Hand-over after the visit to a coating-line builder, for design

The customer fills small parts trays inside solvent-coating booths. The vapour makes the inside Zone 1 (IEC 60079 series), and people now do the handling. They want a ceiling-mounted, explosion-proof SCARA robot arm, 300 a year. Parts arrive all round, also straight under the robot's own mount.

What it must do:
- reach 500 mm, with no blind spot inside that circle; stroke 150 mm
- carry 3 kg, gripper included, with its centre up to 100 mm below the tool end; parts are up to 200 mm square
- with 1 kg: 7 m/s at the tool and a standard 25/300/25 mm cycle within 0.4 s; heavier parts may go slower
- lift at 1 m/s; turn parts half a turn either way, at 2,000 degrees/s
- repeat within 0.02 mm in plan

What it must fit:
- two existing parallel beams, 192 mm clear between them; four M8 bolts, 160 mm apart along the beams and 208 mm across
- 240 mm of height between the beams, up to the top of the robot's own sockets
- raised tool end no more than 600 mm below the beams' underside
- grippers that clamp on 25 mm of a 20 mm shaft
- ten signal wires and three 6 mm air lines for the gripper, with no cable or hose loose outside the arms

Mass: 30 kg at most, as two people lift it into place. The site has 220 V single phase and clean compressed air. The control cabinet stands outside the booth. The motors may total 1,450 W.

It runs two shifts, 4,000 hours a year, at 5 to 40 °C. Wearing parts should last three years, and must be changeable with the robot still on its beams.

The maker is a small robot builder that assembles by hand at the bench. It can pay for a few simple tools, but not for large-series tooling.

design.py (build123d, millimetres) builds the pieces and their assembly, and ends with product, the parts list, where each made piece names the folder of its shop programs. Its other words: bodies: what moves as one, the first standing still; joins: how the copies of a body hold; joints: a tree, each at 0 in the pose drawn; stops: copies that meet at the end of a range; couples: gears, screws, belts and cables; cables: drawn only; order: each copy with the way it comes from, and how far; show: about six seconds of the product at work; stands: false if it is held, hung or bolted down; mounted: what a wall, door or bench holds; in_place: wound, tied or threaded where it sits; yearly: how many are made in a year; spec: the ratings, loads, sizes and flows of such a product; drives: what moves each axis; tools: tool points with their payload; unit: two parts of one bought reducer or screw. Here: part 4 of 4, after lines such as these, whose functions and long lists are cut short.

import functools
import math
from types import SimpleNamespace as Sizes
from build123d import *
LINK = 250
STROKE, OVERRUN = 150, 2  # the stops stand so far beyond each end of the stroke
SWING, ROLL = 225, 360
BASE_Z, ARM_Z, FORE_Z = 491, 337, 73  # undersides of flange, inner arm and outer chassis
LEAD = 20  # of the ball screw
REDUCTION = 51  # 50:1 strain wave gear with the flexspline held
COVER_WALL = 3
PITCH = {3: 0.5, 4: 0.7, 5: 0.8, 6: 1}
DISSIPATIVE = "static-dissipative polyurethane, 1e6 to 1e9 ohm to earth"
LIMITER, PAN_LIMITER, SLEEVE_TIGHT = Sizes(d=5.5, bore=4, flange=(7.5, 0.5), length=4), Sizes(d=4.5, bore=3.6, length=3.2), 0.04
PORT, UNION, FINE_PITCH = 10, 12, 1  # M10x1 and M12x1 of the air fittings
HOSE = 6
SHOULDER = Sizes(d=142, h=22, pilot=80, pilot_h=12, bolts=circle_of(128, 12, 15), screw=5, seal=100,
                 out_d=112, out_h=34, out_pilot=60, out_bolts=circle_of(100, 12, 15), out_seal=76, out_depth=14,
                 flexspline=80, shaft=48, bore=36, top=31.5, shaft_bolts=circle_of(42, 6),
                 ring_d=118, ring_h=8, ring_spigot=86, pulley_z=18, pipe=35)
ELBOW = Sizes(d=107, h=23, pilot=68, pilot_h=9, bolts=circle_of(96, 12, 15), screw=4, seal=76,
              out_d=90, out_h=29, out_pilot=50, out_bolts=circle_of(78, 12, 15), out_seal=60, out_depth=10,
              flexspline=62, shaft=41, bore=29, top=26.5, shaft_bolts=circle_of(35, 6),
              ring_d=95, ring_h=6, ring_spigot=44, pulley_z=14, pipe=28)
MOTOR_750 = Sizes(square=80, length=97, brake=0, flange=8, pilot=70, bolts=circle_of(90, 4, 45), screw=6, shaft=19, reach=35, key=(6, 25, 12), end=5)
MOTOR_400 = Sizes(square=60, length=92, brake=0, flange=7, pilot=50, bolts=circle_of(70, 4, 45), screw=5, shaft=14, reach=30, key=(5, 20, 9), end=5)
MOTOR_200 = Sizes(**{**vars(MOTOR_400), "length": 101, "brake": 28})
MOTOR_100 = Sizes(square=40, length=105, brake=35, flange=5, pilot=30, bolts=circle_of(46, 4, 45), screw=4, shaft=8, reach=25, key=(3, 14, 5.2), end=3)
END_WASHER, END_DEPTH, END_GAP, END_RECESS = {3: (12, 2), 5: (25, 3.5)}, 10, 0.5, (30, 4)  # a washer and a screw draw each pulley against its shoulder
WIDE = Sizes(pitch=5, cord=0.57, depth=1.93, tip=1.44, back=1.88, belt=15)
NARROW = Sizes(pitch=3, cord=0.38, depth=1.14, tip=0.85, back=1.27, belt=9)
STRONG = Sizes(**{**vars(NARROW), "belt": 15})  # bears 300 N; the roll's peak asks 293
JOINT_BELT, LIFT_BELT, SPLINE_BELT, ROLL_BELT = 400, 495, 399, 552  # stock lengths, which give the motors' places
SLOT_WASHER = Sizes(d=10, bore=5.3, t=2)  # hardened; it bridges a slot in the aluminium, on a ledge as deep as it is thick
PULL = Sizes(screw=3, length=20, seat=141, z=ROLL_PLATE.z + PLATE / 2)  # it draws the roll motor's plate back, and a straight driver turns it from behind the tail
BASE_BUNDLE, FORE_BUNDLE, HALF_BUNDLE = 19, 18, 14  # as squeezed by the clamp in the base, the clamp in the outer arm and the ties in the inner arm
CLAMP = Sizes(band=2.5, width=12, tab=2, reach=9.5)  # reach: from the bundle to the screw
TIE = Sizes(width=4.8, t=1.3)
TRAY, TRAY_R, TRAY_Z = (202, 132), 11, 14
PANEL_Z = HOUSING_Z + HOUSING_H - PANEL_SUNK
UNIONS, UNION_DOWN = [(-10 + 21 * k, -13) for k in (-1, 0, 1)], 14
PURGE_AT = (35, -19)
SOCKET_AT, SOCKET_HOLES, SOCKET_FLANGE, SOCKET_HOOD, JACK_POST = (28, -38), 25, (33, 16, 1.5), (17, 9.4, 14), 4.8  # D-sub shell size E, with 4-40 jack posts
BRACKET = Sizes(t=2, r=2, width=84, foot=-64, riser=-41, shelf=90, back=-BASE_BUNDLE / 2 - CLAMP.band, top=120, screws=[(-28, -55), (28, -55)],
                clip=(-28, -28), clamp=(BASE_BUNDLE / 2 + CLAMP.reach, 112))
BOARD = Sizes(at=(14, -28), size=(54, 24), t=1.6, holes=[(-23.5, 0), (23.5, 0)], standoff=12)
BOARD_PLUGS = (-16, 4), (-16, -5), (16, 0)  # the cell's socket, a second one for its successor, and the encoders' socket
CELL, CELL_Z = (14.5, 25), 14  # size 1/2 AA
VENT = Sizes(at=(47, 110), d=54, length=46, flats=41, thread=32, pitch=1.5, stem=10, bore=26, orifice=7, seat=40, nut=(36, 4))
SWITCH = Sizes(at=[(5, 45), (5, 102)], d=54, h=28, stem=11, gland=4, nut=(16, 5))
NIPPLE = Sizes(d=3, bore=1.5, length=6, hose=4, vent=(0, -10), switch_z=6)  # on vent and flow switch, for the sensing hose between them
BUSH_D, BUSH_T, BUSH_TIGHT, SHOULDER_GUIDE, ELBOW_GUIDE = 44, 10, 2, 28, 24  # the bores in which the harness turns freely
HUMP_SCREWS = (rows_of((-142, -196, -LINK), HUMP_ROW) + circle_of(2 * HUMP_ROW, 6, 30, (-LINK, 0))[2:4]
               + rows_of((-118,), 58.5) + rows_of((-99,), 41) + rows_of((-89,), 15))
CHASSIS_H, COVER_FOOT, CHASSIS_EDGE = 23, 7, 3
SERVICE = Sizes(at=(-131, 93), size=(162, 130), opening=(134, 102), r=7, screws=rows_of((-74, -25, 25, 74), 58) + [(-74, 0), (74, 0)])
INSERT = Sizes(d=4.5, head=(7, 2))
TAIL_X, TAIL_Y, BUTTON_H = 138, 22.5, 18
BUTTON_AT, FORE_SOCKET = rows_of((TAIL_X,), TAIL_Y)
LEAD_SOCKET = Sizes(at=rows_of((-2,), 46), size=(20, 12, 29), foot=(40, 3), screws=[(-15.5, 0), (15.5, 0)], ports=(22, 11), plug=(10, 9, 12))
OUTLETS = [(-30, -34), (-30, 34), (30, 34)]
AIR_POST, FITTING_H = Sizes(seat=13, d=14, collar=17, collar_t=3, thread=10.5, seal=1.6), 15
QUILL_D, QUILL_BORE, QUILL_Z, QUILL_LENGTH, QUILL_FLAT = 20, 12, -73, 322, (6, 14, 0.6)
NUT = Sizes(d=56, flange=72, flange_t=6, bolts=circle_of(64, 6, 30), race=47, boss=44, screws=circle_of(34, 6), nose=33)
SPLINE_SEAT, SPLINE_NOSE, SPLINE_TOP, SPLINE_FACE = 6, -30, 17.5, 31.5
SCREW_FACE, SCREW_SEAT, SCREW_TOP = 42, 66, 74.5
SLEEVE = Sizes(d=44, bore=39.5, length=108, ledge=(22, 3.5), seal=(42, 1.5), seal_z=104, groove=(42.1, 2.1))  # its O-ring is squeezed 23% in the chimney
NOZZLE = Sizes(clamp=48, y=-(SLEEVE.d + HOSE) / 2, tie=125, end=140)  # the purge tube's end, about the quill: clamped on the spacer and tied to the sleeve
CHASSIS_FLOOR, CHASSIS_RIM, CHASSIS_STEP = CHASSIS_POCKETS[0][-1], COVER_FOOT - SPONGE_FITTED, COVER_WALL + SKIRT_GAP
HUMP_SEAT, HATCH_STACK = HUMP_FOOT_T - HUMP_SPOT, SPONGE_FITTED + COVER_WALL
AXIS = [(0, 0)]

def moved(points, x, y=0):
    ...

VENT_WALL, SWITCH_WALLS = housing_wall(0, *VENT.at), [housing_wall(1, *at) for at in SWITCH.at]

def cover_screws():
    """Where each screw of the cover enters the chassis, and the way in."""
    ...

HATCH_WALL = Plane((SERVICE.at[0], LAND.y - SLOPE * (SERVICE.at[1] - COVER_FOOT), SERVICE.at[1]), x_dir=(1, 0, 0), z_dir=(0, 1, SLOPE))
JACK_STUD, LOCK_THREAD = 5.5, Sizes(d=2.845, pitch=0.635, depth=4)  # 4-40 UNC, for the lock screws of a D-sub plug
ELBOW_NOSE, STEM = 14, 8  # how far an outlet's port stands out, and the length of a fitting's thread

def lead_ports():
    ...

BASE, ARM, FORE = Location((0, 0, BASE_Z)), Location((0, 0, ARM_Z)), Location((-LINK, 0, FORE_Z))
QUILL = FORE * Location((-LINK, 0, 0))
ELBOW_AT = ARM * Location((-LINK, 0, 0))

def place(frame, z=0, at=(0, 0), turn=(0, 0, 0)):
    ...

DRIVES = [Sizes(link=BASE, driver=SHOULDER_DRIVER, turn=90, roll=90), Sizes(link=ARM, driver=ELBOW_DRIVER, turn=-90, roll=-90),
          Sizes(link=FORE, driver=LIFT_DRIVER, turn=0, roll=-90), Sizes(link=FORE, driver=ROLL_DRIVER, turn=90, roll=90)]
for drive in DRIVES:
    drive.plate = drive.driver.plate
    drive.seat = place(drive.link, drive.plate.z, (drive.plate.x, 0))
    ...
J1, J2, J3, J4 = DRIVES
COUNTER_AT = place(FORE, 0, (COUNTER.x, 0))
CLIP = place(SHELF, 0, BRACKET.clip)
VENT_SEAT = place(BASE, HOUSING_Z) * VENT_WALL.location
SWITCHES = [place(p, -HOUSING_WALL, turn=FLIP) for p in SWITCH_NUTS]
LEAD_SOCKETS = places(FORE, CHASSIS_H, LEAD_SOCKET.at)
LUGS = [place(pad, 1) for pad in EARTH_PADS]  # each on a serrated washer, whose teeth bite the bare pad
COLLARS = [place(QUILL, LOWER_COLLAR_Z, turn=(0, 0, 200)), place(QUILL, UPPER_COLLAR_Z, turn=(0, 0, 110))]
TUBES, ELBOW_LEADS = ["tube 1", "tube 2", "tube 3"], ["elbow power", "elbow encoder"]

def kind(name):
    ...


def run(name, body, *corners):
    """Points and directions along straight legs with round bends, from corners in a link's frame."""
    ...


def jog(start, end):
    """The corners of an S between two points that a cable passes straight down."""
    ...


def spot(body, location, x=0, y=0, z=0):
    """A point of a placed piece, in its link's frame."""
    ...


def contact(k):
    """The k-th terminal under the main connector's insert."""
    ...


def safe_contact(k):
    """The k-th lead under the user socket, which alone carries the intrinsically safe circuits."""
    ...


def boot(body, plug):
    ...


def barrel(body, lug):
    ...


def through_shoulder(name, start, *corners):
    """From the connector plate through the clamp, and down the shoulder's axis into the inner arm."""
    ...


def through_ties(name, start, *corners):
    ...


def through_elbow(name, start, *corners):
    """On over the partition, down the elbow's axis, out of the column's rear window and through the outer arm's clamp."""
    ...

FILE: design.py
def harness():
    ways = {}
    for k, lead in enumerate(("power", "encoder")):
        start, end = contact(12 + k), boot("base", J1.plugs[k])
        name = ("shoulder feed", "shoulder encoder")[k]
        ways[name] = run(name, "base", start, (start.X, start.Y, end.Z), (start.X + 35, end.Y, end.Z), end)
        end = boot("inner arm", J2.plugs[k])
        ways[f"elbow {lead}"] = through_ties(f"elbow {lead}", contact(4 + k), (-192, end.Y, end.Z), end)
        # the harness ends in four small plugs low on the chassis, and flying leads go on from there to the two motors
        for joint, drive, socket, first in (("lift", J3, LEAD_SOCKETS[0], 8), ("roll", J4, LEAD_SOCKETS[1], 6)):
            end = spot("outer arm", socket * lead_ports()[k], LEAD_SOCKET.plug[2])
            side = math.copysign(1, end.Y)
            ways[f"{joint} {lead}"] = through_elbow(f"{joint} {lead}", contact(first + k), (70, side * 31, end.Z + 1), (end.X + 8, end.Y, end.Z), end)
            start, end = boot("outer arm", drive.plugs[k]), spot("outer arm", socket, 14 * k - 7, 0, LEAD_SOCKET.size[2])
            turn = (start.X, -38, start.Z) if drive is J3 else (start.X - 15, start.Y, start.Z)
            ways[f"{joint} flying {lead}"] = run(lead, "outer arm", start, turn, *[(34, 43, 88 + 20 * k)] * (drive is J4), (end.X, end.Y, 88 + 12 * k), end)
    for name, union, (x, y), z in zip(TUBES, UNIONS, OUTLETS, (86, 100, 94)):
        side = math.copysign(1, y)
        ways[name] = through_elbow(name, (*union, PANEL_Z - UNION_DOWN), (73, side * 37, z), *[(0, side * 39, z)] * (x < 0), (x, y, z), (x, y, CHASSIS_H + FITTING_H))
    x, y, z = -LINK, NOZZLE.y, SCREW_SEAT + CLAMP.band + HOSE / 2
    ways["purge tube"] = through_elbow("purge tube", (*PURGE_AT, PANEL_Z - UNION_DOWN), (73, -40, 76), (-45, -41, z), (-125, -36, z), (x + 75, y, z), (x + 33, y, z),
                                       (x, y, z + 33), (x, y, NOZZLE.end))
    for k, (name, (x, y), z) in enumerate((("user", FORE_SOCKET, SOCKET_HOOD[2]), ("button", BUTTON_AT, BUTTON_H))):
        ways[name] = through_elbow(name, safe_contact(k), (74, math.copysign(31, y), 46), (x, y, 46), (x, y, z))
    for k, switch in enumerate(SWITCHES):
        end, y = spot("base", switch, SWITCH.d / 2 + SWITCH.gland, 0, SWITCH.h / 2), SOCKET_AT[1] + 8 * k
        ways[f"switch {k + 1}"] = run("switch", "base", *jog(safe_contact(2 + k), (49, y, 135))[:3], (49, y, end.Z), (49, end.Y, end.Z), end)
    start, end = spot("base", VENT_SEAT, *NIPPLE.vent, -VENT.stem - NIPPLE.length), spot("base", SWITCHES[1], SWITCH.d / 2 + NIPPLE.length, 0, NIPPLE.switch_z)
    ways["sensing hose"] = run("hose", "base", start, start - VENT_WALL.z_dir * 25, end + (25, 0, 0), end)
    start, end = contact(1), barrel("base", LUGS[0])
    ways["flange earth"] = run("earth", "base", *jog(start, (end.X, end.Y + 13, 110))[:3], (end.X, end.Y + 13, end.Z), end)
    end = barrel("inner arm", LUGS[1])
    ways["arm earth"] = through_shoulder("arm earth", contact(0), (-70, end.Y, end.Z), end)
    end = barrel("outer arm", LUGS[2])
    ways["chassis earth"] = through_elbow("chassis earth", contact(2), (73, end.Y, end.Z), end)
    start, end = contact(3), barrel("base", LUGS[3])
    ways["housing earth"] = run("earth", "base", start, (start.X, start.Y, 152), (end.X - 15, end.Y, end.Z), end)
    start, top = spot("base", CLIP, -CELL[1] / 2, 0, CELL_Z), TRAY_Z + BRACKET.shelf + BOARD.standoff + BOARD.t
    cell_plug, spare_plug, feed_plug = moved(BOARD_PLUGS, *BOARD.at)
    ways["cell"] = run("cell", "base", start, start - (11, 0, 0), start + (-11, 0, 24), (*cell_plug, start.Z + 24), (*cell_plug, top))
    ways["backup"] = run("backup", "base", *jog(contact(10), (*feed_plug, top + 12))[:3], (*feed_plug, top))
    return [{"d": kind(name)[0], "finish": kind(name)[1], "through": way} for name, way in ways.items()]


# ================================================================ product
def copies(name, *numbers):
    """copies("Dowel", 3) gives Dowel-1 to -3; copies("Dowel", 2, 3) gives -2 to -3."""
    return [f"{name}-{k}" for k in range(numbers[0] if len(numbers) > 1 else 1, numbers[-1] + 1)]


def one(*names):
    return [f"{name}-1" for name in names]


def made(material, finish, *names, **more):
    return {name: {"folder": name.lower().replace(" ", "_"), "material": material, "finish": finish, **more} for name in names}


def standard(name, *pieces, **more):
    return {piece: {"bought": name, **more} for piece in pieces}


def threads(points, d, z0, z1, male=False, pitch=None):
    return [{"male": male, "d": d, "pitch": pitch or PITCH[d], "from": [x, y, z0], "to": [x, y, z1]} for x, y in points]


def unit(name, finish, grams, material="steel", **more):
    return {"bought": name, "finish": finish, "material": material, "grams": grams, **more}


def gear_pieces(joint, size, sizes, grams):
    name = f"hollow shaft strain wave reducer with crossed roller bearing, size {size}, 50:1"
    in_housing = {"threads": threads(sizes.bolts, sizes.screw, 0, -10.5)} if sizes is ELBOW else {}
    return {f"{joint} gear housing": unit(name, DARK, grams[0], **in_housing),
            f"{joint} gear output": unit(name, "blackened steel", grams[1], threads=threads(sizes.out_bolts, sizes.screw, -sizes.out_h, sizes.out_depth - sizes.out_h)),
            f"{joint} wave generator": unit(name, "steel", grams[2], threads=threads(sizes.shaft_bolts, 3, sizes.top, sizes.top - 7)),
            f"{joint} flexspline": unit(name, "steel", grams[3]), f"{joint} crossed rollers": unit(name, "steel", grams[4])}


def gear_unit(joint):
    return one(*[f"{joint} {piece}" for piece in ("gear housing", "flexspline", "crossed rollers", "gear output", "wave generator")])


def motor_pieces(joint, motor, rating, grams):
    name = f"AC servo motor 220 V {rating}, 3000 rpm rated, 6000 rpm peak, 23-bit multi-turn absolute encoder"
    pieces = (("motor", "black paint", "aluminium"), ("rotor", "steel", "steel"), ("encoder", "#8c1c1c plastic", "PBT-GF30 V0"), ("brake", "#3c3c40 paint", "steel"))
    parts = {f"{joint} {piece}": unit(name, finish, weight, material) for (piece, finish, material), weight in zip(pieces, grams)}
    parts[f"{joint} rotor"]["threads"] = threads(AXIS, motor.end, -motor.reach, END_DEPTH - motor.reach)
    return parts


def timing_belt(belt, length, grams):
    return unit(f"antistatic low-backlash timing belt {belt.pitch}MGT-{length}-{belt.belt}, glass cord, {belt.pitch} mm pitch, {length // belt.pitch} teeth", BLACK, grams, "rubber")


def step(names, way, travel):
    return {"put": [names] if isinstance(names, str) else names, "from": list(way), "travel": travel}


def above(names, travel=40):
    return step(names, (0, 0, 1), travel)


def below(names, travel=40):
    return step(names, (0, 0, -1), travel)


def group(name, first, *steps):
    return {"group": name, "steps": [{"put": first}, *steps]}


def wound(belt):  # an endless belt, laid slack over both pulleys from their open side, then tensioned
    return {"put": [belt], "in_place": "wound"}


def pulley_group(name, pulley, flanges):
    return group(name, [pulley], below(flanges[0], 10), above(flanges[1], 10))


def plug_step(k):
    turn = math.radians(DRIVES[k].turn)
    return step(copies("Motor plug", 2 * k + 1, 2 * k + 2), (round(math.cos(turn)), round(math.sin(turn)), 0), 15)


def motor_group(joint, k, screws, flanges, end):
    """A motor with its plate and pulley, built on the bench."""
    name, motor = joint.lower(), DRIVES[k].plate.motor
    return [pulley_group(f"{name} pulley", f"{joint} motor pulley-1", flanges),
            group(f"{name} drive", one(f"{joint} motor", f"{joint} rotor", f"{joint} encoder", *[f"{joint} brake"] * bool(motor.brake)),
                  below(f"{joint} motor plate-1", 45), above(screws, 110), below(f"@{name} pulley", 45), *[below(piece, 15) for piece in end])]


def end_pieces(size, k):
    return [f"{size} end washer-{k}", f"{size} end screw-{k}"]


def earth_pieces(k):
    return [f"Earth {piece}-{k}" for piece in ("washer", "lug", "screw")]


def hatch_pieces(name):
    return copies(f"Hatch {name}", len(SERVICE.screws))


def tensioner(post, *screws):
    return group(f"tensioner {screws[0]}", [post], step([f"Jack screw-{k}" for k in screws], (-1, 0, 0), 20))


def into_cover(name):
    """A step for each of the six sleeves, or screws, that go sideways into the outer cover."""
    return [step(f"{name}-{k}", [round(v, 4) for v in -way], 20) for k, (point, way) in enumerate(cover_screws(), 1)]


def at_wall(names, wall, side=1, travel=20):
    """From outside a wall, or with side -1 from inside it."""
    return step(names, [round(side * v, 4) for v in wall.z_dir], travel)


def hinge(name, on, moves, location, **more):
    return {"name": name, "type": "hinge", "on": on, "moves": moves, "at": [round(v, 2) for v in location.position], "axis": [0, 0, 1], **more}


WHITE, GREY, DARK, BLACK = "#e2e1dc paint", "#b4b4b0 paint", "#55544c steel", "black rubber"
BAR, SHEET, CAST, PLASTIC, RUBBER, FOAM = "aluminium 6061-T6", "aluminium 5052-H32", "aluminium A356", "PC-ABS V0", "rubber NBR", "foam"
SPLINE = "ball screw spline 20 x 20 with two rotary nuts, hollow shaft"
SWITCH_SET = "diaphragm pressure switch for an intrinsically safe circuit, 24 V 10 mA, closing at {} Pa, bearing 10 kPa, M10x1 stem"
PLUG_SET = "heavy-duty bulkhead connector size 10B, two levers, 42 poles + earth, 250 V 10 A a pole, 20 A on two poles in parallel"
LEAD_SET = "latching power and encoder connector for a servo's flying leads, 250 V 10 A"
BUTTON = "sealed push button for an intrinsically safe circuit, 24 V 10 mA, M12x1"

product = {
    "name": "Ceiling-mounted explosion-proof SCARA robot, 500 mm, 3 kg",
    "yearly": 300,
    "pieces": {
        **made(BAR, WHITE, "Flange", "Chassis"),
        **made(CAST, WHITE, "Base frame", "Base housing", "Inner arm", "Hump cover"),
        **made("polyurethane V0", WHITE, "Outer cover", paint=DISSIPATIVE),
        **made(PLASTIC, WHITE, "Service hatch", "Pan", paint=DISSIPATIVE),
        **made(SHEET, WHITE, "Access cover"),
        **made(BAR, GREY, "Neck", "Column"),
        **made(BAR, "black anodised aluminium", "Shoulder ring", "Elbow ring", "Quill sleeve"),
        **made(BAR, "aluminium", "Shoulder cable pipe", "Elbow cable pipe", "Nut spacer", "Countershaft housing", "Bearing spacer", "Clamp post", "Air post",
               "Shoulder motor plate", "Lift motor plate", "Motor rail",
               "Shoulder input pulley", "Elbow input pulley", "Nut pulley", "Spline pulley", "Counter wheel"),
        **made(BAR, "aluminium", "Shoulder motor pulley", "Elbow motor pulley", "Lift motor pulley", "Roll motor pulley", "Counter pinion", set=True),
        **made(SHEET, "aluminium", "Large guide flange", "Lift guide flange", "Small guide flange", "Harness bracket", "Belt partition", "Belt guard"),
        **made("mild steel S235", "zinc steel", "Elbow motor plate", "Roll motor plate"),
        **made("acetal (POM)", "white plastic", "Window liner"),
        **made("stainless steel 304", "stainless steel", "Connector plate"),
        **made("stainless steel 303", "stainless steel", "Tall tension post", "Short tension post", "Double tension post"),
        **made("steel C45", "#817d73 steel", "Stop collar"),
        **made("steel C45", "blackened steel", "Countershaft"),
        **made(RUBBER, "#d8d7d2 rubber", "Base gasket", "Frame gasket", "Connector gasket", "Access gasket"),
        **made(FOAM, "#d8d7d2 rubber", "Hump gasket", "Cover gasket", "Hatch gasket", "Pan gasket"),
        **made(RUBBER, BLACK, "Column seal", "Arm harness bush", "Column harness bush", "Buffer"),
        **made("FR4", "green", "Battery board"),
        **gear_pieces("Shoulder", 32, SHOULDER, (1530, 1220, 700, 90, 60)),
        **gear_pieces("Elbow", 25, ELBOW, (660, 530, 360, 45, 45)),
        **motor_pieces("Shoulder", MOTOR_750, "750 W 2.39 N m", (1510, 600, 90)),
        **motor_pieces("Elbow", MOTOR_400, "400 W 1.27 N m", (750, 290, 70)),
        **motor_pieces("Lift", MOTOR_200, "200 W 0.64 N m with 24 V spring-applied brake", (480, 250, 70, 350)),
        **motor_pieces("Roll", MOTOR_100, "100 W 0.32 N m with 24 V spring-applied brake", (310, 100, 40, 200)),
        "Motor plug": unit("keyed servo motor plug, 250 V 16 A", "black plastic", 8, "PBT-GF30 V0"),
        "Lead socket": unit(LEAD_SET, "black plastic", 12, "PBT-GF30 V0"), "Lead plug": unit(LEAD_SET, "dark grey plastic", 3, "PBT-GF30 V0"),
        "Quill": unit(SPLINE, "#85817a steel", 500),
        "Spline nut housing": unit(SPLINE, "steel", 170),
        "Spline nut": unit(SPLINE, "#85817a steel", 420, threads=threads(NUT.screws, 3, SPLINE_FACE, SPLINE_FACE - 8)),
        "Screw nut housing": unit(SPLINE, "steel", 200),
        "Screw nut": unit(SPLINE, "steel", 340, threads=threads(NUT.screws, 3, SCREW_FACE, SCREW_FACE + 8)),
        "Joint belt": timing_belt(WIDE, JOINT_BELT, 25), "Lift belt": timing_belt(NARROW, LIFT_BELT, 12),
        "Roll motor belt": timing_belt(NARROW, ROLL_BELT, 13), "Spline belt": timing_belt(STRONG, SPLINE_BELT, 16),
        "Main connector": unit(PLUG_SET, "#66666c paint", 110, "aluminium"),
        "Connector insert": unit(PLUG_SET, "dark grey plastic", 60, "PC V0"),
        "Connector lever": unit(PLUG_SET, "#77767e plastic", 14, "PC"),
        "User socket": unit("sealed D-sub socket IP67, shell size E, 15 poles, with flange gasket and potted hood", "#8c8c86 steel", 12),
        "Jack post": unit("D-sub jack post, 4-40 UNC female on an M3 stud", "nickel", 0.9, "brass",
                          threads=threads(AXIS, 3, 0, -JACK_STUD, True) + threads(AXIS, LOCK_THREAD.d, JACK_POST, JACK_POST - LOCK_THREAD.depth, False, LOCK_THREAD.pitch)),
        "Air union": unit("push-in bulkhead union for 6 mm tube, M12x1", "brass", 20, "brass", threads=threads(AXIS, UNION, 0, -8, True, FINE_PITCH)),
        "Purge inlet": unit("push-in bulkhead reducer from 8 mm to 6 mm tube, M12x1", "black plastic", 5, "acetal (POM)", threads=threads(AXIS, UNION, 0, -10, True, FINE_PITCH)),
        "Air outlet": unit("push-in swivel elbow for 6 mm tube, male M10x1", "brass", 16, "brass", threads=threads(AXIS, PORT, 0, STEM, True, FINE_PITCH)),
        "Tube fitting": unit("push-in straight fitting for 6 mm tube, male M10x1", "brass", 12, "brass", threads=threads(AXIS, PORT, 0, -STEM, True, FINE_PITCH)),
        "Purge vent": unit(f"purge outlet vent with a {VENT.orifice} mm measuring orifice and a pressure tap behind it, a relief flap opening at 0.8 kPa, spark arrestor and sealing washer, M32x1.5",
                           "aluminium", 150, "aluminium", threads=threads(AXIS, VENT.thread, 0, -VENT.stem, True, VENT.pitch)),
        "Vent nut": unit("lock nut M32x1.5", "nickel", 12, "brass", threads=threads(AXIS, VENT.thread, 0, VENT.nut[1], False, VENT.pitch)),
        **{name: unit(SWITCH_SET.format(pascals) + more, "dark grey plastic", 45, "PA6-GF30 V0", threads=threads(AXIS, PORT, 0, -SWITCH.stem, True, FINE_PITCH))
           for name, pascals, more in (("Pressure switch", 50, ""), ("Flow switch", 200, f", differential, with a nipple for {NIPPLE.hose} mm hose"))},
        "Release button": unit(BUTTON, "stainless steel", 10, "stainless steel 316", threads=threads(AXIS, UNION, 0, STEM, True, FINE_PITCH)),
        "Release button cap": unit(BUTTON, "black plastic", 0.5, "PA6"),
        "Backup cell": unit("primary lithium cell ER14250 3.6 V 1.2 Ah with a 100 ohm resistor potted to its pole, lead and plug", "#5a3c96 plastic", 10),
        "Cell clip": unit("screw-fixed clip for a 14.5 mm cell", "white plastic", 2, "PA6"),
        "Standoff": unit("hexagon standoff M3 x 12, male and female", "brass", 2, "brass", threads=threads(AXIS, 3, 0, -6, True) + threads(AXIS, 3, BOARD.standoff, BOARD.standoff - 7)),
        "Earth lug": unit("crimp ring lug M4, 2.5 mm2", "tin", 1, "copper"),
        "Earth washer": unit("serrated lock washer DIN 6798 A 4.3", "zinc steel", 0.2, "spring steel"),
        "Base grommet": unit(f"split rubber plug-in grommet, bore {SHOULDER_GUIDE}, for a 32 bore", BLACK, 3, "rubber"),
        "Base clamp": unit(f"rubber-cushioned P-clamp DIN 3016, {BASE_BUNDLE} x {CLAMP.width}", BLACK, 9),
        "Arm clamp": unit(f"rubber-cushioned P-clamp DIN 3016, {FORE_BUNDLE} x {CLAMP.width}", BLACK, 8),
        "Tube clamp": unit(f"rubber-cushioned P-clamp DIN 3016, {HOSE} x {CLAMP.width}", BLACK, 4),
        **{name: unit(f"cable tie {TIE.width} wide", "black plastic", grams, "PA6", flexible=True) for name, grams in (("Cable tie", 0.6), ("Tube tie", 1.2))},
        **{name: unit(f"knurled press-in compression limiter for M3 with a serrated flange, {length} long", "nickel", 0.5, "brass")
           for name, length in (("Screw sleeve", LIMITER.length), ("Hatch sleeve", HATCH_STACK))},
        "Pan sleeve": unit(f"knurled press-in compression limiter for M3, {PAN_LIMITER.length} long", "nickel", 0.2, "brass"),
        "Hatch insert": unit("headed knurled threaded insert M3, to be glued in", "brass", 0.7, "brass", threads=threads(AXIS, 3, 0, -COVER_WALL - INSERT.head[1])),
        "Bonding washer": unit("serrated lock washer DIN 6798 A 10.5", "stainless steel", 1, "stainless spring steel 301"),
        "Large end washer": unit("countersunk shaft end washer {} x {} for M5".format(*END_WASHER[5]), "blackened steel", 12),
        "Small end washer": unit("countersunk shaft end washer {} x {} for M3".format(*END_WASHER[3]), "blackened steel", 1.5),
        "Slot washer": unit(f"hardened thick washer {SLOT_WASHER.bore} x {SLOT_WASHER.d} x {SLOT_WASHER.t} for M5, 45 HRC", "blackened steel", 0.9),
        "Elbow grommet": unit("split rubber cable grommet, bore 24, for a 30 hole", BLACK, 3, "rubber"),
        "Key": unit("parallel key DIN 6885 A 2x2x10", "steel", 0.3),
        "Quill circlip": unit("circlip for shafts DIN 471 20x1.2", "blackened steel", 1.3, "spring steel", flexible=True),
        "Shim ring": unit("support washer 8x13x1", "steel", 0.6),
        **standard("BEARING 6000", "Bearing outer ring", "Bearing inner ring"),
        **standard(f"ORING {SHOULDER.seal}x2", "Large O-ring"), **standard(f"ORING {ELBOW.seal}x2", "Middle O-ring"), **standard(f"ORING {ELBOW.out_seal}x2", "Small O-ring"),
        **standard("ORING {}x{}".format(*SLEEVE.seal), "Sleeve O-ring"), **standard(f"ORING {AIR_POST.seat}x2", "Post O-ring"),
        **standard("ISO4762 M3x8", "Pan screw", "Lead socket screw"), **standard("ISO4762 M3x10", "Input pulley screw"), **standard("ISO4762 M3x12", "Collar screw"),
        **standard(f"ISO4762 M{PULL.screw}x{PULL.length}", "Pull screw"),
        **standard("ISO4762 M4x8", "Earth screw"), **standard("ISO4762 M4x10", "Connector screw", "Bracket screw", "Small motor screw"),
        **standard("ISO4762 M4x12", "Screw nut screw", "Spline nut screw", "Roll plate screw", "Frame earth screw"), **standard("ISO4762 M4x14", "Elbow gear screw"),
        **standard("ISO4762 M4x30", "Column bolt"), **standard("ISO4762 M5x12", "Motor screw", "Clamp screw"), **standard("ISO4762 M5x16", "Elbow plate screw", "Lift motor screw"),
        **standard("ISO4762 M5x25", "Shoulder gear screw", "Foot screw"), **standard("ISO4762 M5x45", "Post screw"),
        **standard("ISO4762 M5x80", "Neck bolt"), **standard("ISO4762 M6x18", "Large motor screw"),
        **standard("ISO4017 M5x45", "Hexagon post screw"), **standard("ISO4017 M5x55", "Spacer screw"),  # a spanner reaches them from the side, under the raised cover
        **standard("ISO10642 M3x10", "Panel screw", "Nut pulley screw"), **standard("ISO10642 M3x8", "Access screw", "Small end screw"), **standard("ISO10642 M5x12", "Large end screw"),
        **standard("ISO7380 M3x6", "Board screw"), **standard("ISO7380 M3x8", "Clip screw"), **standard("ISO7380 M3x10", "Cover screw", "Hatch screw", finish="blackened steel"),
        **standard("ISO7380 M4x12", "Hump screw", finish=WHITE), **standard("ISO7380 M5x16", "Housing screw", finish=WHITE), **standard("ISO7380 M4x12", "Countershaft screw"),
        **standard("ISO4026 M4x16", "Jack screw"), **standard("ISO4032 M3", "Standoff nut", "Clip nut"), **standard("ISO4032 M5", "Clamp nut"), **standard("ISO4035 M10x1", "Switch nut"),
        **standard("ISO7089 M4", "Countershaft washer"), **standard("ISO2338 4x10", "Dowel"),
    },
    "bodies": {
        "base": one("Flange"),
        "shoulder rotor": one("Shoulder rotor", "Shoulder motor pulley") + copies("Large guide flange", 2) + end_pieces("Large", 1),
        "shoulder input": one("Shoulder wave generator", "Shoulder input pulley") + copies("Input pulley screw", 6),

        "inner arm": one("Inner arm", "Shoulder gear output", "Middle O-ring", "Shoulder cable pipe", "Base grommet", "Shoulder ring", "Neck", "Arm harness bush", "Access gasket", "Access cover",
                         "Hump gasket", "Hump cover", "Belt partition", "Elbow grommet", "Elbow gear housing", "Elbow flexspline", "Elbow crossed rollers",
                         "Elbow motor", "Elbow encoder", "Elbow motor plate", "Short tension post")
        + ["Middle O-ring-2", "Jack screw-2", "Joint belt-2"] + earth_pieces(2) + copies("Neck bolt", 12) + copies("Access screw", 6) + copies("Hump screw", len(HUMP_SCREWS)) + copies("Dowel", 4, 5)
        + copies("Elbow gear screw", 12) + copies("Motor plug", 3, 4) + copies("Motor screw", 4) + copies("Elbow plate screw", 4) + copies("Cable tie", 4),
        "elbow rotor": one("Elbow rotor", "Elbow motor pulley") + copies("Large guide flange", 3, 4) + end_pieces("Large", 2),
        "elbow input": one("Elbow wave generator", "Elbow input pulley") + copies("Input pulley screw", 7, 12),
        "outer arm": one("Chassis", "Elbow gear output", "Small O-ring", "Elbow cable pipe", "Elbow ring", "Column", "Column harness bush", "Outer cover", "Cover gasket", "Column seal", "Pan gasket", "Pan",
                         "Window liner", "Service hatch", "Hatch gasket", "Clamp post", "Tube clamp", "Tube tie", "Pull screw",
                         "Release button", "Release button cap", "Arm clamp", "Spline nut housing", "Screw nut housing", "Nut spacer", "Quill sleeve", "Sleeve O-ring",
                         "Countershaft housing", "Double tension post", "Lift motor", "Lift brake", "Lift encoder", "Roll motor", "Roll brake", "Roll encoder",
                         "Lift motor plate", "Roll motor plate", "Lift belt", "Roll motor belt", "Spline belt")
        + ["User socket-2", "Clamp screw-2", "Buffer-3"] + earth_pieces(3) + copies("Jack post", 3, 4) + copies("Column bolt", 12) + copies("Foot screw", 8) + copies("Dowel", 3)
        + copies("Cover screw", 6) + copies("Pan screw", 6) + copies("Screw sleeve", 6) + copies("Pan sleeve", 6) + copies("Air post", 3) + copies("Post O-ring", 3) + copies("Air outlet", 3) + copies("Tube fitting", 3)
        + copies("Bonding washer", 3) + hatch_pieces("insert") + hatch_pieces("sleeve") + hatch_pieces("screw")
        + copies("Spline nut screw", 6) + copies("Screw nut screw", 6) + copies("Spacer screw", 4) + copies("Countershaft washer", 4) + copies("Countershaft screw", 4)
        + copies("Bearing outer ring", 2) + copies("Motor plug", 5, 8) + copies("Lift motor screw", 4) + copies("Small motor screw", 4) + copies("Motor rail", 3, 4) + copies("Slot washer", 5, 8)
        + copies("Hexagon post screw", 5) + copies("Roll plate screw", 4) + copies("Jack screw", 3, 4) + copies("Lead socket", 2) + copies("Lead socket screw", 4) + copies("Lead plug", 4),
        "lift rotor": one("Lift rotor", "Lift motor pulley") + copies("Lift guide flange", 2) + end_pieces("Large", 3),
        "screw nut": one("Screw nut", "Nut pulley") + copies("Nut pulley screw", 7, 12),
        "roll rotor": one("Roll rotor", "Roll motor pulley") + copies("Small guide flange", 2) + end_pieces("Small", 1),
        "countershaft": one("Countershaft", "Bearing spacer", "Shim ring", "Counter wheel", "Counter pinion") + copies("Small guide flange", 3, 4) + end_pieces("Small", 2) + end_pieces("Small", 3)
        + copies("Key", 2) + copies("Bearing inner ring", 2),
        "spline nut": one("Spline nut", "Spline pulley") + copies("Nut pulley screw", 6),
        "quill": one("Quill") + copies("Stop collar", 2) + copies("Collar screw", 2) + copies("Quill circlip", 2) + copies("Buffer", 2),
    },
    # Screws are set with threadlocker, which also seals the threads that go through a wall; the earth screws and the screws of cover, hatch and pan go in dry.
    # Bare faces of the purged room get flange sealant.
    "joins": [
        *[[flange, pulley, "stake"] for pulley, flanges in (("Shoulder motor pulley-1", copies("Large guide flange", 2)), ("Elbow motor pulley-1", copies("Large guide flange", 3, 4)),
                                                           ("Lift motor pulley-1", copies("Lift guide flange", 2)), ("Roll motor pulley-1", copies("Small guide flange", 2)),
                                                           ("Counter pinion-1", copies("Small guide flange", 3, 4))) for flange in flanges],
        # each plug is pushed in and held by its own two screws, or by its latch
        *[[plug, socket, "press"] for plug, socket in zip(copies("Motor plug", 8), one("Shoulder motor", "Shoulder encoder", "Elbow motor", "Elbow encoder",
                                                                                         "Lift brake", "Lift encoder", "Roll brake", "Roll encoder"))],
        *[[plug, f"Lead socket-{k // 2 + 1}", "press"] for k, plug in enumerate(copies("Lead plug", 4))],
        ["Tall tension post-1", "Flange-1", "press"], *[[pin, "Inner arm-1", "press"] for pin in ["Short tension post-1"] + copies("Dowel", 4, 5)],
        *[[pin, "Chassis-1", "press"] for pin in ["Double tension post-1"] + copies("Dowel", 3) + copies("Air post", 3)],
        *[[sleeve, cover, "press"] for cover, sleeves in (("Outer cover-1", copies("Screw sleeve", 6)), ("Service hatch-1", hatch_pieces("sleeve")),
                                                          ("Pan-1", copies("Pan sleeve", 6))) for sleeve in sleeves],
        *[[insert, "Outer cover-1", "glue"] for insert in hatch_pieces("insert")],
        *[[race, "Countershaft-1", "press"] for race in copies("Bearing inner ring", 2)],
        ["Arm harness bush-1", "Inner arm-1", "press"], ["Column harness bush-1", "Column-1", "press"], ["Column seal-1", "Column-1", "press"],
        ["Window liner-1", "Column-1", "press"], ["Tube tie-1", "Quill sleeve-1", "tie"],
        ["Base grommet-1", "Shoulder cable pipe-1", "press"], *[[tie, "Belt partition-1", "tie"] for tie in copies("Cable tie", 4)],
        *[one(f"{joint} cable pipe", f"{joint} ring") + ["glue"] for joint in ("Shoulder", "Elbow")],
        ["Quill sleeve-1", "Screw nut housing-1", "glue"], ["Buffer-3", "Quill sleeve-1", "glue"], ["Backup cell-1", "Cell clip-1", "clamp"],
        *[[f"Stop collar-{k}", "Quill-1", "clamp"] for k in (1, 2)], *[[f"Buffer-{k}", f"Stop collar-{k}", "glue"] for k in (1, 2)],
    ],
    "joints": [
        hinge("shoulder", "base", "inner arm", place(BASE, -SHOULDER.h), range=[-SWING, SWING]),
        hinge("elbow", "inner arm", "outer arm", place(ELBOW_AT, -ELBOW.h), range=[-SWING, SWING]),
        hinge("roll", "outer arm", "spline nut", place(QUILL, SPLINE_SEAT), range=[-ROLL, ROLL]),
        {"name": "lift", "type": "slide", "on": "spline nut", "moves": "quill", "at": [-2 * LINK, 0, FORE_Z], "axis": [0, 0, -1], "range": [-OVERRUN, STROKE + OVERRUN]},  # it works from 0 to STROKE
        hinge("shoulder input", "base", "shoulder input", BASE), hinge("shoulder rotor", "base", "shoulder rotor", J1.face),
        hinge("elbow input", "inner arm", "elbow input", ELBOW_AT), hinge("elbow rotor", "inner arm", "elbow rotor", J2.face),
        hinge("screw nut", "outer arm", "screw nut", place(QUILL, SCREW_SEAT)), hinge("lift rotor", "outer arm", "lift rotor", J3.face),
        hinge("countershaft", "outer arm", "countershaft", place(COUNTER_AT, CHASSIS_FLOOR)), hinge("roll rotor", "outer arm", "roll rotor", J4.face),
    ],
    "stops": [{"joint": "lift", "at": -OVERRUN, "between": ["Buffer-1", "Spline nut-1"]}, {"joint": "lift", "at": STROKE + OVERRUN, "between": ["Buffer-2", "Buffer-3"]}],
    "couples": [
        {"follows": "shoulder input", "drive": "shoulder", "ratio": REDUCTION, "between": one("Shoulder wave generator", "Shoulder gear output"), "unit": True},
        {"follows": "shoulder rotor", "drive": "shoulder input", "between": one("Shoulder motor pulley", "Shoulder input pulley"), "belt": "Joint belt-1"},
        {"follows": "elbow input", "drive": "elbow", "ratio": REDUCTION, "between": one("Elbow wave generator", "Elbow gear output"), "unit": True},
        {"follows": "elbow rotor", "drive": "elbow input", "between": one("Elbow motor pulley", "Elbow input pulley"), "belt": "Joint belt-2"},
        # the screw nut turns with the roll too, one to one, and only its turn with the lift is listed
        {"follows": "screw nut", "drive": "lift", "ratio": 360 / LEAD, "between": one("Screw nut", "Quill"), "unit": True},
        {"follows": "lift rotor", "drive": "screw nut", "between": one("Lift motor pulley", "Nut pulley"), "belt": "Lift belt-1"},
        {"follows": "countershaft", "drive": "roll", "between": one("Counter pinion", "Spline pulley"), "belt": "Spline belt-1"},
        {"follows": "roll rotor", "drive": "countershaft", "between": one("Roll motor pulley", "Counter wheel"), "belt": "Roll motor belt-1"},
    ],
    # Shoulder and elbow are rated by their reducers, whose inputs turn at 4,800 and 5,600 rpm at most: 7,800 mm/s at the tip.
    # The controller speeds up and brakes, in a stop too, by 2,600 degrees/s2 at the shoulder and 3,400 at the elbow. It allows full speed with up to 1 kg, 85% of it with 2 kg
    # and 70% with 3 kg, for a load whose centre is up to 100 under the tip. With the quill lowered the elbow's bearing then sees 215 of its 258 N m at most, and the shoulder's 310 of 580.
    # Only in short moves with up to 1 kg, which stay under 270 degrees/s at the shoulder and 450 at the elbow, it allows bursts of 3,650 and 6,200 degrees/s2: the standard cycle of 0.32 s.
    # The lift motor turns with the roll, so that the quill keeps its height. Weight could screw the quill down through either nut, so both their motors have a brake;
    # the drivers short the other motors' windings when they are off. Driver 4 limits the roll's peak to what the spline belt's teeth bear.
    "drives": [
        {"joint": "shoulder", "by": one("Shoulder motor", "Shoulder rotor"), "rated": 76, "peak": 216, "speed": 564, "brake": False},
        {"joint": "elbow", "by": one("Elbow motor", "Elbow rotor"), "rated": 39, "peak": 98, "speed": 658, "brake": False},
        {"joint": "lift", "by": one("Lift motor", "Lift rotor"), "rated": 250, "peak": 750, "speed": 1100, "brake": True, "with": "roll"},
        {"joint": "roll", "by": one("Roll motor", "Roll rotor"), "rated": 3.2, "peak": 8.4, "speed": 2600, "brake": True},
    ],
    "tools": [{"on": "Quill-1", "at": [-2 * LINK, 0, FORE_Z + QUILL_Z], "payload_kg": 3}],
    # The cabinet (220 V single phase, 1.7 kVA) holds the mains fuse, the four servo drivers, the 24 V supply, the purge controller with its barriers,
    # and the two-channel stop circuit, which cuts the drivers' power and lets both brakes close. By the main connector, on 39 of its 42 poles, come:
    #   driver 1, 220 V, 4.8 A rated, 15 A peak, each phase on two poles: shoulder motor, an orange cable of 4 x 0.75 mm2
    #   driver 2, 220 V, 2.5 A rated, 8 A peak: elbow motor, 4 cores of 0.5 mm2 in an orange braid, through the shoulder
    #   driver 3, 220 V, 1.3 A rated, 4 A peak, and its brake output, 24 V 0.3 A: lift motor and brake, 6 cores of 0.3 mm2 in an orange braid, through both joints
    #   driver 4, 220 V, 1.1 A rated, limited to 2.9 A, and its brake output, 24 V 0.3 A: roll motor and brake, 6 cores of 0.3 mm2 in an orange braid, through both joints
    #   each driver's encoder input, 5 V 0.15 A: that motor's encoder, three twisted pairs (supply, data under a wound screen, cell) in a green braid;
    #     each encoder reports its temperature too, and the driver trips at 85 C
    #   protective earth: a yellow lead each to flange, base housing, inner arm and chassis, and, as a second way to each link, a core among each motor's leads
    # The base's user socket, 50 from the nearest of those terminals, carries only intrinsically safe circuits, 24 V 10 mA from the barriers, in screened light blue leads:
    #   ten user wires to the outer arm's socket; the pressure switch and the flow switch, both in the base; the release button; and their common return
    # Backup cell, 3.6 V 0.2 mA: red lead to one of the battery board's two sockets, then grey to the four encoder cables' terminals.
    # The new cell goes into the free socket before the old one comes out. Three blue tubes join the air unions to the air posts.
    # Purge air, 45 l/min from the cabinet's regulator, goes by the inlet and a fourth tube through both joints to the nose, the far end of the room. It comes back past the lift motor,
    # through tail and pan and up the column, jets from the elbow's pipe into the hump, and goes on by inner arm and shoulder pipe to the vent on the base.
    # 30 l/min through the vent's orifice make 260 Pa. Only barriers and cell are live until the flow switch has proved 200 Pa for 5 minutes, which is nine times the 14 l of the room.
    # A blue hose leads the air behind the orifice to that switch, so it senses the drop across the orifice alone, and stays open if the outlet is blocked.
    # The base is the room's lowest pressure: under 50 Pa there all else is cut again. A leak of 150 l/min from a user's tube makes 1.6 kPa in the outer arm,
    # and a burst one 2.8 kPa, as a restrictor in each line at the cabinet passes 200 l/min at most, until a rupture valve there shuts it; the covers bear 5. After a stop, the release button opens both brakes while it is held.
    "cables": harness(),
    # The belts of shoulder, elbow and lift are laid before their motors; each is still slack then, and opens over the pulley's flange as the motor is lowered into it.
    "order": [
        {"put": one("Flange")},
        group("shoulder gear", gear_unit("Shoulder"), above("Large O-ring-1"), below("Middle O-ring-1")),
        below("@shoulder gear", 50), below(copies("Shoulder gear screw", 12)),
        above("Shoulder input pulley-1"), above(copies("Input pulley screw", 6)),
        tensioner("Tall tension post-1", 1), above("@tensioner 1", 70), above(copies("Motor rail", 2)),
        *motor_group("Shoulder", 0, copies("Large motor screw", 4), copies("Large guide flange", 2), end_pieces("Large", 1)),
        above("Joint belt-1"), above("@shoulder drive", 60), above(copies("Slot washer", 4), 120), above(copies("Post screw", 4), 120), plug_step(0),
        group("elbow gear", gear_unit("Elbow"), above("Middle O-ring-2"), below("Small O-ring-1")),
        *motor_group("Elbow", 1, copies("Motor screw", 4), copies("Large guide flange", 3, 4), end_pieces("Large", 2)),
        group("partition", one("Belt partition"), above("Elbow grommet-1", 10)),
        tensioner("Short tension post-1", 2),
        group("inner arm", one("Inner arm"), above(copies("Dowel", 4, 5), 10), above("Arm harness bush-1"), *[above(piece, 50) for piece in earth_pieces(2)],
              below("@elbow gear", 50), above(copies("Elbow gear screw", 12), 70), above("Elbow input pulley-1", 60), above(copies("Input pulley screw", 7, 12), 50),
              above("@tensioner 2", 50), above("Joint belt-2", 50), above("@elbow drive", 70), above("@partition", 100), above(copies("Elbow plate screw", 4), 110),
              {"put": copies("Cable tie", 4), "in_place": "tied"}, plug_step(1), above("Hump gasket-1", 90), above("Hump cover-1", 90), above(copies("Hump screw", len(HUMP_SCREWS)))),
        group("shoulder ring", one("Shoulder ring"), above("Shoulder cable pipe-1")),
        below("@shoulder ring", 90), above("Base grommet-1", 20), below("Neck-1"), below("@inner arm", 100), below(copies("Neck bolt", 12), 140),
        group("column", one("Column"), above("Column harness bush-1", 100), above("Elbow ring-1"), above("Elbow cable pipe-1")),
        below("@column", 90), below(copies("Column bolt", 12), 230), below("Column seal-1", 180), step("Window liner-1", (1, 0, 0), 20),
        pulley_group("pinion", "Counter pinion-1", copies("Small guide flange", 3, 4)),
        # each bearing is pressed on by its inner ring, against the shaft's collar and the spacer
        group("shaft", one("Countershaft"), below(["Bearing outer ring-2", "Bearing inner ring-2"], 45), below("Bearing spacer-1")),
        group("countershaft", one("Countershaft housing"), above("@shaft", 50), below(one("Bearing outer ring", "Bearing inner ring")), below("Shim ring-1"),
              step(copies("Key", 2), (1, 0, 0), 10), above("@pinion"), *[above(piece, 15) for piece in end_pieces("Small", 2)]),
        group("screw nut", one("Nut spacer"), above(one("Screw nut housing", "Screw nut")), above(copies("Screw nut screw", 6)), below("Nut pulley-1"),
              below(copies("Nut pulley screw", 7, 12)), above("Quill sleeve-1"), above("Sleeve O-ring-1", 10), above("Buffer-3", 110),
              above("Tube clamp-1"), above("Clamp screw-2"), below("Lift belt-1")),  # the lift belt hangs on its pulley before the spacer is lowered
        *motor_group("Lift", 2, copies("Lift motor screw", 4), copies("Lift guide flange", 2), end_pieces("Large", 3)),
        *motor_group("Roll", 3, copies("Small motor screw", 4), copies("Small guide flange", 2), end_pieces("Small", 1)),
        tensioner("Double tension post-1", 3, 4),
        *[group(f"collar {k}", [f"Stop collar-{k}"], way(f"Buffer-{k}", 10)) for k, way in ((1, above), (2, below))],
        group("outer arm", one("Chassis"), above("Cover gasket-1"), above(copies("Dowel", 3)), below(copies("Air post", 3)), above(copies("Tube fitting", 3)),
              below(one("Release button", "Release button cap")), below("User socket-2"), below(copies("Jack post", 3, 4)),
              *[above(piece) for piece in earth_pieces(3)], above(copies("Lead socket", 2)), above(copies("Lead socket screw", 4)),
              below(one("Spline nut housing", "Spline nut")), below(copies("Spline nut screw", 6)), above("Spline pulley-1"), above(copies("Nut pulley screw", 6)),
              above("@countershaft", 50), above(copies("Countershaft washer", 4)), above(copies("Countershaft screw", 4)), wound("Spline belt-1"),
              below("Counter wheel-1"), *[below(piece, 15) for piece in end_pieces("Small", 3)],
              above("@screw nut", 60), above(copies("Spacer screw", 4), 70),
              # neither nut is belted to a motor yet, so both turn freely
              below("Quill-1", 290),  # screwed in by its grooved end, pushing out the sleeves that keep the nuts' balls in
              *[s for k, way in ((1, below), (2, above)) for s in (way(f"@collar {k}", 50), way(f"Quill circlip-{k}"),
                                                                    step(f"Collar screw-{k}", [round(v, 4) for v in Plane(COLLARS[k - 1]).y_dir], 25))],
              above("@roll drive", 50), wound("Roll motor belt-1"), step("Pull screw-1", (1, 0, 0), 35), above(copies("Roll plate screw", 4), 120), plug_step(3),
              above("@tensioner 3", 70), above(copies("Motor rail", 3, 4)), above("@lift drive", 60), above(copies("Slot washer", 5, 8), 120), plug_step(2),
              above("Clamp post-1"), above("Arm clamp-1"), above(copies("Hexagon post screw", 5), 120), step(copies("Lead plug", 4), (1, 0, 0), 8),
              {"put": one("Tube tie"), "in_place": "tied"}),
        group("cover", one("Outer cover"), *into_cover("Screw sleeve"), at_wall(hatch_pieces("insert"), HATCH_WALL, -1, 10)),
        below("@cover", 190), below("@outer arm", 260), below(copies("Foot screw", 8), 50), *into_cover("Cover screw"),
        # For service the cover is raised 70 and propped. The lift motor then comes out through the hatch; and with the quill run out on to its sleeve
        # and the spacer lifted 25, both quill belts come out between their pulleys. Arm and harness stay where they are.
        group("hatch", one("Service hatch"), at_wall(hatch_pieces("sleeve"), HATCH_WALL)),
        at_wall("Hatch gasket-1", HATCH_WALL), at_wall("@hatch", HATCH_WALL), at_wall(hatch_pieces("screw"), HATCH_WALL),
        group("pan", one("Pan"), above(copies("Pan sleeve", 6), 10)),
        below(copies("Post O-ring", 3), 10), below("Pan gasket-1"), below("@pan"), below(copies("Pan screw", 6)), below(copies("Bonding washer", 3), 10), below(copies("Air outlet", 3), 15),
        below("Access gasket-1", 20), below("Access cover-1", 20), below(copies("Access screw", 6), 14),
        *[above(piece) for piece in earth_pieces(1)], above("Belt guard-1", 60), above(copies("Bracket screw", 3, 4)),
        group("bracket", one("Harness bracket"), step("Base clamp-1", (0, 1, 0), 20), step("Clamp screw-1", (0, 1, 0), 30), step("Clamp nut-1", (0, -1, 0), 15),
              above("Cell clip-1"), above("Clip screw-1"), below("Clip nut-1", 10), step("Backup cell-1", (-1, 0, 0), 30),
              above(copies("Standoff", 2)), below(copies("Standoff nut", 2), 10), step("Battery board-1", (0, -1, 0), 30), above(copies("Board screw", 2))),
        above("@bracket", 60), above(copies("Bracket screw", 2), 130),
        group("frame", one("Base frame"), at_wall("Pressure switch-1", SWITCH_WALLS[0], -1), at_wall("Switch nut-1", SWITCH_WALLS[0])),
        group("housing", one("Base housing"), *[below(piece, 160) for piece in earth_pieces(4)], at_wall("Purge vent-1", VENT_WALL), at_wall("Vent nut-1", VENT_WALL, -1),
              at_wall("Flow switch-1", SWITCH_WALLS[1], -1), at_wall("Switch nut-2", SWITCH_WALLS[1])),
        above("Base gasket-1", 150), above("@frame", 150), above(copies("Housing screw", 6), 28), above("Earth washer-5", 28), above("Frame earth screw-1", 28),
        above("Frame gasket-1", 150), above("@housing", 150), above(copies("Housing screw", 7, 12), 28),
        group("panel", one("Connector plate"), above(copies("Air union", 3)), above("Purge inlet-1"), above("User socket-1"), above(copies("Jack post", 2))),
        above("Connector gasket-1"), above("@panel"), above(copies("Panel screw", 8)),
        above(one("Main connector", "Connector insert") + copies("Connector lever", 2)), above(copies("Connector screw", 4), 50),
    ],
    "show": [
        {"move": {"shoulder": 35, "elbow": 50}, "seconds": 0.8},
        {"move": {"lift": 145}, "seconds": 0.5},
        {"move": {"lift": 0}, "seconds": 0.5},
        {"move": {"shoulder": 120, "elbow": 215, "roll": 200}, "seconds": 1.5},
        {"move": {"lift": 145}, "seconds": 0.5},
        {"move": {"lift": 0}, "seconds": 0.5},
        {"move": {"shoulder": -110, "elbow": -60, "roll": -200}, "seconds": 1.6},
        {"move": {"shoulder": 0, "elbow": 0, "roll": 0}, "seconds": 0.9},
    ],
    "stands": False,
    "mounted": one("Flange"),
    "spec": {"grams": 25700, "volts": 220, "watts": 1450,
             "flows": [{"of": "purge air", "bar": 0.05, "in": [-2 * LINK, NOZZLE.y, FORE_Z + NOZZLE.end], "out": [round(v, 1) for v in place(VENT_SEAT, 10).position], "bore": 5}]},
}
